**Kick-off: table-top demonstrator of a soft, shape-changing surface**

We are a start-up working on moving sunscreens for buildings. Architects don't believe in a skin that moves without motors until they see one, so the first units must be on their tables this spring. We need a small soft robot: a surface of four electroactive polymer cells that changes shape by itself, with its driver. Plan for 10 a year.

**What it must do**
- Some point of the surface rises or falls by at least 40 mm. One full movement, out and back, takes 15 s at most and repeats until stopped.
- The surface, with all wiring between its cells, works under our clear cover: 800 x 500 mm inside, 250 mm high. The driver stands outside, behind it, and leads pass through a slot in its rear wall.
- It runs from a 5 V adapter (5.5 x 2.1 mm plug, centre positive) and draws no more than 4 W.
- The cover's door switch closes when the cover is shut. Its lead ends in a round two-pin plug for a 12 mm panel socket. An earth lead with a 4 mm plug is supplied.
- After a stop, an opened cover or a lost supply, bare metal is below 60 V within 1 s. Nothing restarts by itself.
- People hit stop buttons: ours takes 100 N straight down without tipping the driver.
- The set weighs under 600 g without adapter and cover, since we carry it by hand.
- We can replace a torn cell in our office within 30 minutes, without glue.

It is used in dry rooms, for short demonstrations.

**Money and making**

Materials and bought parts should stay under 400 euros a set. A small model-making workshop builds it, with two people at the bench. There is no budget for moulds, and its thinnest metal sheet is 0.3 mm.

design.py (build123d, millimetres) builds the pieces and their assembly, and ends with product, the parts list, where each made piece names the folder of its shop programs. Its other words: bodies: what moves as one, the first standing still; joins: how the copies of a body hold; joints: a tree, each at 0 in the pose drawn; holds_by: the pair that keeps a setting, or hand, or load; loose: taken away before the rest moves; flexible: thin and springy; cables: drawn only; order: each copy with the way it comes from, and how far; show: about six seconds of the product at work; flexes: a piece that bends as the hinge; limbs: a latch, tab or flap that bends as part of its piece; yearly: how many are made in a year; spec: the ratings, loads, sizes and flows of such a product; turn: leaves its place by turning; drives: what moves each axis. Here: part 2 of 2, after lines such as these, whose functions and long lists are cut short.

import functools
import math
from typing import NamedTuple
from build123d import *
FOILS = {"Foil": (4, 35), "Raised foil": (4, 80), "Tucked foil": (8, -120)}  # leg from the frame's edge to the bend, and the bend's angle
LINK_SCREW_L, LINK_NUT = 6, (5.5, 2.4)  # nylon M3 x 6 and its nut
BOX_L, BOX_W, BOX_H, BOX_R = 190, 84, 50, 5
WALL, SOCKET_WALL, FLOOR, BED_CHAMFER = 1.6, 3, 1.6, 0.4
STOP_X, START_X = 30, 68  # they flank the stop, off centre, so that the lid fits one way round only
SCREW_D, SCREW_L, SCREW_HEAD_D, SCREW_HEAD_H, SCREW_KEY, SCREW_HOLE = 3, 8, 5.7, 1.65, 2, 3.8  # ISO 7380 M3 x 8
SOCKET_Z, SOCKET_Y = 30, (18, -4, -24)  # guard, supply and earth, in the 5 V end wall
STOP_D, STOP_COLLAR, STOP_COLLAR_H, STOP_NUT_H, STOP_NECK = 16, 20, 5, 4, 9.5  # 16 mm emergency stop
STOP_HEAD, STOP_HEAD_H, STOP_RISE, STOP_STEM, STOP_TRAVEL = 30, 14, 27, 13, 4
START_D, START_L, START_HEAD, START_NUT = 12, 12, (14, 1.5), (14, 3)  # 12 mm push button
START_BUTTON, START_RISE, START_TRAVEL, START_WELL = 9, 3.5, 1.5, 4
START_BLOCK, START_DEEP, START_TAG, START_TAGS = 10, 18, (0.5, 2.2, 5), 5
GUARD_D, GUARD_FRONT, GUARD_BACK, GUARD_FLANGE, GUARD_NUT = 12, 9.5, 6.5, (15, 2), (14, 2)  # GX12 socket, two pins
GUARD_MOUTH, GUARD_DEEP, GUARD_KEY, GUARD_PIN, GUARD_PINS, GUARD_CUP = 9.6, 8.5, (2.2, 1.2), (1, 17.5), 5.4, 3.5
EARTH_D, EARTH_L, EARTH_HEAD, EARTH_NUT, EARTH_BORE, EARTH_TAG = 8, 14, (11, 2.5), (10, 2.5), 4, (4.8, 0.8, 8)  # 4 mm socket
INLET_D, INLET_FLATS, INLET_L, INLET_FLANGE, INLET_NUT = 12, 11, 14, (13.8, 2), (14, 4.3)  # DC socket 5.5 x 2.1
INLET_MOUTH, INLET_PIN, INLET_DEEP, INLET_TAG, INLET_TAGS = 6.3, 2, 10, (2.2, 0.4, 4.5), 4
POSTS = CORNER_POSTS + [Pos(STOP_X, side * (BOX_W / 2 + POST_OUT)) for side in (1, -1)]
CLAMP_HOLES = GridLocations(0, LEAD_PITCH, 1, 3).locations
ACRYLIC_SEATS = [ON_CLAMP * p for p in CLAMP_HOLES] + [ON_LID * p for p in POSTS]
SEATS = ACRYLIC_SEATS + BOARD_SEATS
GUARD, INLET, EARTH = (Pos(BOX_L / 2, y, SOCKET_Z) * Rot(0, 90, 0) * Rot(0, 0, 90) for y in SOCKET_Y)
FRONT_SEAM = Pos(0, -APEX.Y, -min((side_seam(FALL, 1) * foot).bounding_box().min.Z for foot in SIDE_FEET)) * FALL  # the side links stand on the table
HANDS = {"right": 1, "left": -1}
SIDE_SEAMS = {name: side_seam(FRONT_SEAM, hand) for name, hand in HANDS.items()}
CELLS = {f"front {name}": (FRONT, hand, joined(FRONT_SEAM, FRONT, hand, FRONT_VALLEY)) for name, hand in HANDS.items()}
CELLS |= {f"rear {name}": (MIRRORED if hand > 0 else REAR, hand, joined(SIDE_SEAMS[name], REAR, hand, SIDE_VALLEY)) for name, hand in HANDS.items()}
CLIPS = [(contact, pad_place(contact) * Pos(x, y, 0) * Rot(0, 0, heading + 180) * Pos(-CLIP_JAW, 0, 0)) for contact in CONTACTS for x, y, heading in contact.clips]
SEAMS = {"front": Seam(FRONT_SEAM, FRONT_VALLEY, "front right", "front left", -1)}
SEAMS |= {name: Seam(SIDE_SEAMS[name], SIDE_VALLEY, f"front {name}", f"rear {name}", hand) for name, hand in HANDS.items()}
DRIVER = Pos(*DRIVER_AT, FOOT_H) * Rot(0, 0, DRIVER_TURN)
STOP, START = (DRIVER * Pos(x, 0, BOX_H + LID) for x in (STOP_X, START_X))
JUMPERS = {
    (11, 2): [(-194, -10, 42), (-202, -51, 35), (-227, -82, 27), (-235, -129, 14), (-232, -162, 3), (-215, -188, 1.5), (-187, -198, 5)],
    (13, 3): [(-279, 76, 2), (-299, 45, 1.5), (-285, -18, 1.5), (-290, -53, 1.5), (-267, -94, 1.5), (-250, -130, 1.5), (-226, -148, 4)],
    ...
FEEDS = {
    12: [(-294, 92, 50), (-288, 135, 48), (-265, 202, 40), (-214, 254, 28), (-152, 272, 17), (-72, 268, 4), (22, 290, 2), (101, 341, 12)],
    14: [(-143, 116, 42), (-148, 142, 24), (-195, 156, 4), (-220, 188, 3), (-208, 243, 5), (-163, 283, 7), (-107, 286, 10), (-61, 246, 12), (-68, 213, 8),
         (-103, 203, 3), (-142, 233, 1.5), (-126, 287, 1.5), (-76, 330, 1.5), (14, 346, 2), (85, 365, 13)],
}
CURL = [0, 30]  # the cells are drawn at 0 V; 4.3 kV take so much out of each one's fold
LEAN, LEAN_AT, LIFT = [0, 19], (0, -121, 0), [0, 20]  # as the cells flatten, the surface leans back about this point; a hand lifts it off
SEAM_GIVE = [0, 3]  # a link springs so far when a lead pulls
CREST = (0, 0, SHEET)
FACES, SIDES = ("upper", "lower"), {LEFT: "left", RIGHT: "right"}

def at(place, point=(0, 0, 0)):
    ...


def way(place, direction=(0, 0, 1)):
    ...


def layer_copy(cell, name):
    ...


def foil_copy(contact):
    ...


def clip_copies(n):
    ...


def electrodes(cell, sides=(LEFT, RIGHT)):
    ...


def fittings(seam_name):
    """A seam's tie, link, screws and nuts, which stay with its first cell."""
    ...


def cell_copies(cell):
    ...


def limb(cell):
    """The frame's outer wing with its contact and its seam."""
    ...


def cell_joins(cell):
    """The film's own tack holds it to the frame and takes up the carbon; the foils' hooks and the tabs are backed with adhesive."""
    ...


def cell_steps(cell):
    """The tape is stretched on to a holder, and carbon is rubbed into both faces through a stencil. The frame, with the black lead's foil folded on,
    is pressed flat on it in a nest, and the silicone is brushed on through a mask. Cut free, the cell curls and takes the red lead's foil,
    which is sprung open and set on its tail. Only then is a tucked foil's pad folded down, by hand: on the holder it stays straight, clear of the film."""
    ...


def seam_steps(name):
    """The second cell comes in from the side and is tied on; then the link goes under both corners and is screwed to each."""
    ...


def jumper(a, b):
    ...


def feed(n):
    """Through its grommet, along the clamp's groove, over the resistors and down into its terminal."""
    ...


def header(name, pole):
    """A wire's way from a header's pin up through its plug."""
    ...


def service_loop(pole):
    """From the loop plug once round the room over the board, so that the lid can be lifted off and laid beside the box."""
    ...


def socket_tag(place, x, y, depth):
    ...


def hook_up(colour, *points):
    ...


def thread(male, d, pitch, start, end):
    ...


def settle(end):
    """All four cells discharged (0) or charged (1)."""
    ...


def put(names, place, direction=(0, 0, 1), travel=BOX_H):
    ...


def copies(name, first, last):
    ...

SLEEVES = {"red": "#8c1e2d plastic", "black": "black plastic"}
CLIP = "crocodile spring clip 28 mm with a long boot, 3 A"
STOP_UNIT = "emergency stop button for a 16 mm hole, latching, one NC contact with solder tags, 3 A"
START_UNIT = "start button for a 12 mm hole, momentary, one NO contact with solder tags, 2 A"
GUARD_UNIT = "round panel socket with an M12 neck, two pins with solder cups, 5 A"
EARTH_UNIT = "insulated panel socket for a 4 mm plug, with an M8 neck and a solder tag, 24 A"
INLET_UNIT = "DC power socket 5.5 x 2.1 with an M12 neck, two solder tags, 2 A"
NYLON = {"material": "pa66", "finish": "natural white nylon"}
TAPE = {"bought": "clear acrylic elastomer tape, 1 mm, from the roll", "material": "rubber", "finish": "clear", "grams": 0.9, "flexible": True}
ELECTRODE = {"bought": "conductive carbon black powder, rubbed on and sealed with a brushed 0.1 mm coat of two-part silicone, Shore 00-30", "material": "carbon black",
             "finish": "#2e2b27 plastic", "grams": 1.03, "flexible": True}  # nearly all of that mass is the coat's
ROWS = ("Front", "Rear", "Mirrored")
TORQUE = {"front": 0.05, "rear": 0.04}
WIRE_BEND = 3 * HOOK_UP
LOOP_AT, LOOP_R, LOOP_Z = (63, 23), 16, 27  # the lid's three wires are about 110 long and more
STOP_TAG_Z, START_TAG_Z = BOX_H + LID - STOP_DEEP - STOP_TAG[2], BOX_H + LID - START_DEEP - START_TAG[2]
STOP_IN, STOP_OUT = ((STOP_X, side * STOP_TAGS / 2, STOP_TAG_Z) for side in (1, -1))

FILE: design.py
START_IN, START_OUT = ((START_X + side * START_TAGS / 2, 0, START_TAG_Z) for side in (-1, 1))

product = {
    "name": "Four electroactive polymer cells and their driver",
    "yearly": 10,
    "pieces": {
        "Front frame": {"folder": "front_frame", "material": "acrylic", "finish": "clear", "flexible": True},
        "Rear frame": {"folder": "rear_frame", "material": "acrylic", "finish": "clear", "flexible": True},
        **{f"{row} film": TAPE for row in ROWS},
        **{f"{row} {face} {side} electrode": ELECTRODE for row in ROWS for face in FACES for side in SIDES.values()},
        **{name: {"folder": name.lower().replace(" ", "_"), "material": "aluminium 1050-H14", "finish": "aluminium", "flexible": True} for name in FOILS},
        "Tab": {"folder": "tab", "material": "PET", "finish": SLEEVES["red"], "flexible": True},
        "Tie": {"bought": "cable tie 2.5 x 100, nylon, 80 N", **NYLON, "grams": 0.3, "flexible": True},
        "Front link": {"folder": "front_link", "material": "PET", "finish": "clear", "flexible": True},
        "Side link": {"folder": "side_link", "material": "PET", "finish": "clear", "flexible": True},
        "Link screw": {"bought": "nylon button head screw M3 x 6", **NYLON, "grams": 0.08, **thread(True, SCREW_D, 0.5, 0, -LINK_SCREW_L)},
        "Link nut": {"bought": "nylon hexagon nut M3", **NYLON, "grams": 0.05, **thread(False, SCREW_D, 0.5, 0, LINK_NUT[1])},
        "Clip": {"bought": CLIP, "material": "steel", "finish": "nickel", "grams": 1.7},
        "Red boot": {"bought": CLIP, "material": "soft PVC", "finish": SLEEVES["red"], "grams": 0.9, "flexible": True},
        "Black boot": {"bought": CLIP, "material": "soft PVC", "finish": SLEEVES["black"], "grams": 0.9, "flexible": True},
        "Box": {"folder": "box", "material": "PETG", "finish": "grey plastic"},
        "Lid": {"folder": "lid", "material": "acrylic", "finish": "clear"},
        "Lead clamp": {"folder": "lead_clamp", "material": "acrylic", "finish": "clear"},
        "Board": {"folder": "board", "material": "FR4", "finish": "green plastic"},
        "Insert": {"bought": "INSERT M3x5.7"},
        "Screw": {"bought": "ISO7380 M3x8"},
        "Washer": {"bought": "ISO7089 M3"},
        "Foot": {"bought": "FOOT 10x3"},
        "Grommet": {"bought": "rubber grommet for a 5 mm hole, 5 x 3, 1.6 mm panel", "material": "rubber", "finish": "black rubber", "grams": 0.2, "flexible": True},
        "Supply plug": {"bought": "JST XHP-5 keyed plug with crimp contacts, 3 A", "material": "pa66", "finish": "white plastic", "grams": 0.5},
        "Loop plug": {"bought": "JST XHP-3 keyed plug with crimp contacts, 3 A", "material": "pa66", "finish": "white plastic", "grams": 0.3},
        "Inlet": {"bought": INLET_UNIT, "material": "pa6, glass-filled", "finish": "black plastic", "grams": 2.4, **thread(True, INLET_D, 1, 0, -INLET_L)},
        "Inlet nut": {"bought": INLET_UNIT, "material": "brass", "finish": "nickel", "grams": 2.1, **thread(False, INLET_D, 1, 0, INLET_NUT[1])},
        "Guard socket": {"bought": GUARD_UNIT, "material": "zinc alloy", "finish": "nickel", "grams": 6, **thread(True, GUARD_D, 1, 0, GUARD_FRONT)},
        "Guard nut": {"bought": GUARD_UNIT, "material": "brass", "finish": "nickel", "grams": 1, **thread(False, GUARD_D, 1, 0, GUARD_NUT[1])},
        "Earth socket": {"bought": EARTH_UNIT, "material": "pa6", "finish": "green plastic", "grams": 2.8, **thread(True, EARTH_D, 0.75, 0, -EARTH_L)},
        "Earth nut": {"bought": EARTH_UNIT, "material": "brass", "finish": "nickel", "grams": 0.8, **thread(False, EARTH_D, 0.75, 0, EARTH_NUT[1])},
        "Stop body": {"bought": STOP_UNIT, "material": "pa6", "finish": "yellow plastic", "grams": 5, **thread(True, STOP_D, 1, 0, -STOP_NECK)},
        "Stop head": {"bought": STOP_UNIT, "material": "pa6", "finish": "red plastic", "grams": 6},
        "Stop nut": {"bought": STOP_UNIT, "material": "pa6", "finish": "grey plastic", "grams": 1.5, **thread(False, STOP_D, 1, 0, -STOP_NUT_H)},
        "Stop contacts": {"bought": STOP_UNIT, "material": "pa6", "finish": "grey plastic", "grams": 5},
        "Start body": {"bought": START_UNIT, "material": "stainless steel 304", "finish": "stainless steel", "grams": 5, **thread(True, START_D, 0.75, 0, -START_L)},
        "Start button": {"bought": START_UNIT, "material": "stainless steel 304", "finish": "stainless steel", "grams": 0.8},
        "Start nut": {"bought": START_UNIT, "material": "brass", "finish": "nickel", "grams": 1.1, **thread(False, START_D, 0.75, 0, START_NUT[1])},
    },
    "bodies": {
        "table": ["Box-1"],
        **{f"{cell} cell": cell_copies(cell) for cell in CELLS},
        **{f"{cell} skin": electrodes(cell, [hand]) for cell, (_, hand, _) in CELLS.items()},
        "stop head": ["Stop head-1"],
        "start button": ["Start button-1"],
    },
    "joins": [
        *[join for cell in CELLS for join in cell_joins(cell)],
        *[[f"Clip-{n}", foil_copy(c), "clamp"] for n, (c, _) in enumerate(CLIPS, 1)],
        *[[fittings(name)[0], layer_copy(s.first, "frame"), "tie"] for name, s in SEAMS.items()],  # each tie runs through both noses, and is listed with the first
        *[[name, "Box-1", "press"] for name in copies("Insert", 1, len(SEATS))],  # melted in by their knurls
        *[[name, "Box-1", "glue"] for name in copies("Foot", 1, len(POSTS))],
    ],
    "joints": [
        # The surface only lies on the table, on both front tips and both side links, and leans back on to its front link as it flattens;
        {"name": "rest", "type": "turn-slide", "on": "table", "moves": "front right cell", "at": list(LEAN_AT), "axis": [0, 0, 1], "about": [-1, 0, 0],
         "range": {"slide": LIFT, "turn": LEAN}, "loose": True},
        {"name": "front seam", "type": "hinge", "on": "front right cell", "moves": "front left cell", "at": at(FRONT_SEAM), "axis": way(FRONT_SEAM, (-1, 0, 0)),
         "range": SEAM_GIVE, "flexes": fittings("front")[1]},
        *[{"name": f"{name} seam", "type": "hinge", "on": f"front {name} curl", "moves": f"rear {name} cell", "at": at(SIDE_SEAMS[name]),
           "axis": way(SIDE_SEAMS[name], (hand, 0, 0)), "range": SEAM_GIVE, "flexes": fittings(name)[1]} for name, hand in HANDS.items()],
        # The film stretches as the wing that it is stuck to opens: the same angle about the same ridge, listed apart for the film and what lies on it
        *[{"name": f"{cell} film", "type": "hinge", "on": f"{cell} cell", "moves": f"{cell} skin", "at": at(place, CREST), "axis": way(place, (hand, 0, 0)), "range": CURL,
           "flexes": layer_copy(cell, "film")} for cell, (_, hand, place) in CELLS.items()],
        {"name": "stop", "type": "slide", "on": "table", "moves": "stop head", "at": at(STOP), "axis": [0, 0, -1], "range": [0, STOP_TRAVEL], "holds_by": ["Stop head-1", "Stop body-1"]},
        {"name": "enable", "type": "slide", "on": "table", "moves": "start button", "at": at(START), "axis": [0, 0, -1], "range": [0, START_TRAVEL],
         "holds_by": ["Start button-1", "Start body-1"]},
    ],
    "limbs": [limb(cell) for cell in CELLS],
    # Each film is its cell's motor, listed with the wing that it pulls
    # Over the curl the frames ask 0.026 and 0.016 N m; a front cell needs 0.02 more to lift the surface and slide its feet
    "drives": [{"joint": f"{cell} curl", "by": [layer_copy(cell, "film"), f"{cell} curl"], "rated": TORQUE[cell.split()[0]], "peak": TORQUE[cell.split()[0]], "speed": 20} for cell in CELLS],
    # 5 V from a 2 A adapter: by two wires from the inlet to the supply plug and a fast 1 A fuse. A third wire earths the 5 V minus, and with it every black lead and upper electrode
    # 5 V guarded, 0.8 A: by two wires out to the guard socket and back, then from the loop plug through the stop button to the start button
    # 5 V latched, 0.8 A: a relay holds on across the start button and feeds timer, converter and dump relay. The stop, an open guard, a lost supply or a short in the cells
    #   drops it and cuts all four cells; only the start button brings it back
    # 3 to 4.3 kV, regulated, 0.3 mA: from the converter through 3.3 megohm and the two feed leads to the rear left cell, and by six jumpers to the other three, all in parallel
    # When the latch drops, the dump relay takes the cells' 66 nF under 60 V in 0.15 s; 40 megohm drain them in 11 s without it, through a neon lamp that glows until then
    #   Both hold only with every clip in place: a cell whose clip has slipped off keeps its charge, and the lamp doesn't show it
    # There is no brake, encoder or fan. Clips and foils are bare and live: the driver starts only while the door switch of the user's guard is plugged in and shut
    "cables": [
        *[jumper(a, b) for a, b in JUMPERS],
        *[feed(n) for n in FEEDS],
        *[hook_up("yellow", *header("supply", pole), socket_tag(GUARD, side * GUARD_PINS / 2, 0, SOCKET_WALL + GUARD_BACK + GUARD_CUP)) for pole, side in ((1, 1), (2, -1))],
        hook_up("red", *header("supply", 3), socket_tag(INLET, 0, 0, INLET_L + INLET_TAG[2])),
        hook_up("black", *header("supply", 4), socket_tag(INLET, 0, -INLET_TAGS, INLET_L + INLET_TAG[2])),
        hook_up("green", *header("supply", 5), (Vector(LOOP_AT[0], SOCKET_Y[2] + 2 * WIRE_BEND, SOCKET_Z), (0, -1, 0)), socket_tag(EARTH, 0, 0, EARTH_L + EARTH_TAG[2])),
        hook_up("yellow", *service_loop(1), (START_IN, (0, -1, 0))),
        hook_up("yellow", *service_loop(2), (START_OUT, (0, -1, 0))),
        hook_up("yellow", *service_loop(3), ((LOOP_AT[0], LOOP_AT[1] - LOOP_R, BOX_H - 3 * WIRE_BEND), (-1, 0, 0)), (STOP_IN, (-1, 0, 0))),
        hook_up("yellow", (STOP_OUT, (1, 0, 0)), (START_IN, (1, 1, 0))),
    ],
    "order": [
        *[group for cell in CELLS for group in cell_steps(cell)],
        {"put": ["@front right"]},
        *[step for name in SEAMS for step in seam_steps(name)],
        *[put(clip_copies(n), place, (-1, 0, 0), 10) for n, (_, place) in enumerate(CLIPS, 1)],
        {"group": "lid", "steps": [
            {"put": ["Lid-1"]},
            put(["Stop body-1", "Stop head-1"], STOP),
            put(["Stop nut-1"], STOP, (0, 0, -1)),
            put(["Stop contacts-1"], STOP, (0, 0, -1)),
            put(["Start body-1", "Start button-1"], START),
            put(["Start nut-1"], START, (0, 0, -1))]},
        {"group": "driver", "steps": [
            {"put": ["Box-1"]},
            put(copies("Insert", 1, len(SEATS)), DRIVER),
            put(copies("Foot", 1, len(POSTS)), DRIVER, (0, 0, -1), 10),
            put(copies("Grommet", 1, 2), DRIVER, (-1, 0, 0), 10),
            put(["Inlet-1"], DRIVER * INLET),
            put(["Inlet nut-1"], DRIVER * INLET, (0, 0, -1), 20),
            put(["Guard socket-1"], DRIVER * GUARD, (0, 0, -1), 20),
            put(["Guard nut-1"], DRIVER * GUARD),
            put(["Earth socket-1"], DRIVER * EARTH),
            put(["Earth nut-1"], DRIVER * EARTH, (0, 0, -1), 20),
            put(["Board-1"], DRIVER),
            put(copies("Screw", len(ACRYLIC_SEATS) + 1, len(SEATS)), DRIVER),
            put(["Supply plug-1", "Loop plug-1"], DRIVER),
            put(["Lead clamp-1"], DRIVER),
            *[put(copies(name, 1, len(CLAMP_HOLES)), DRIVER) for name in ("Washer", "Screw")],
            put(["@lid"], DRIVER),
            *[put(copies(name, len(CLAMP_HOLES) + 1, len(ACRYLIC_SEATS)), DRIVER) for name in ("Washer", "Screw")]]},
        put(["@driver"], DRIVER),
    ],
    "show": [
        {"move": settle(1), "seconds": 1.5},
        {"move": settle(0), "seconds": 2},
        {"move": settle(1), "seconds": 1.5},
        {"move": settle(0), "seconds": 2},
    ],
    "spec": {"grams": 480, "volts": 5, "watts": 4, "loads": [{"on": "Stop head-1", "newtons": 100, "way": [0, 0, -1]}]},
}
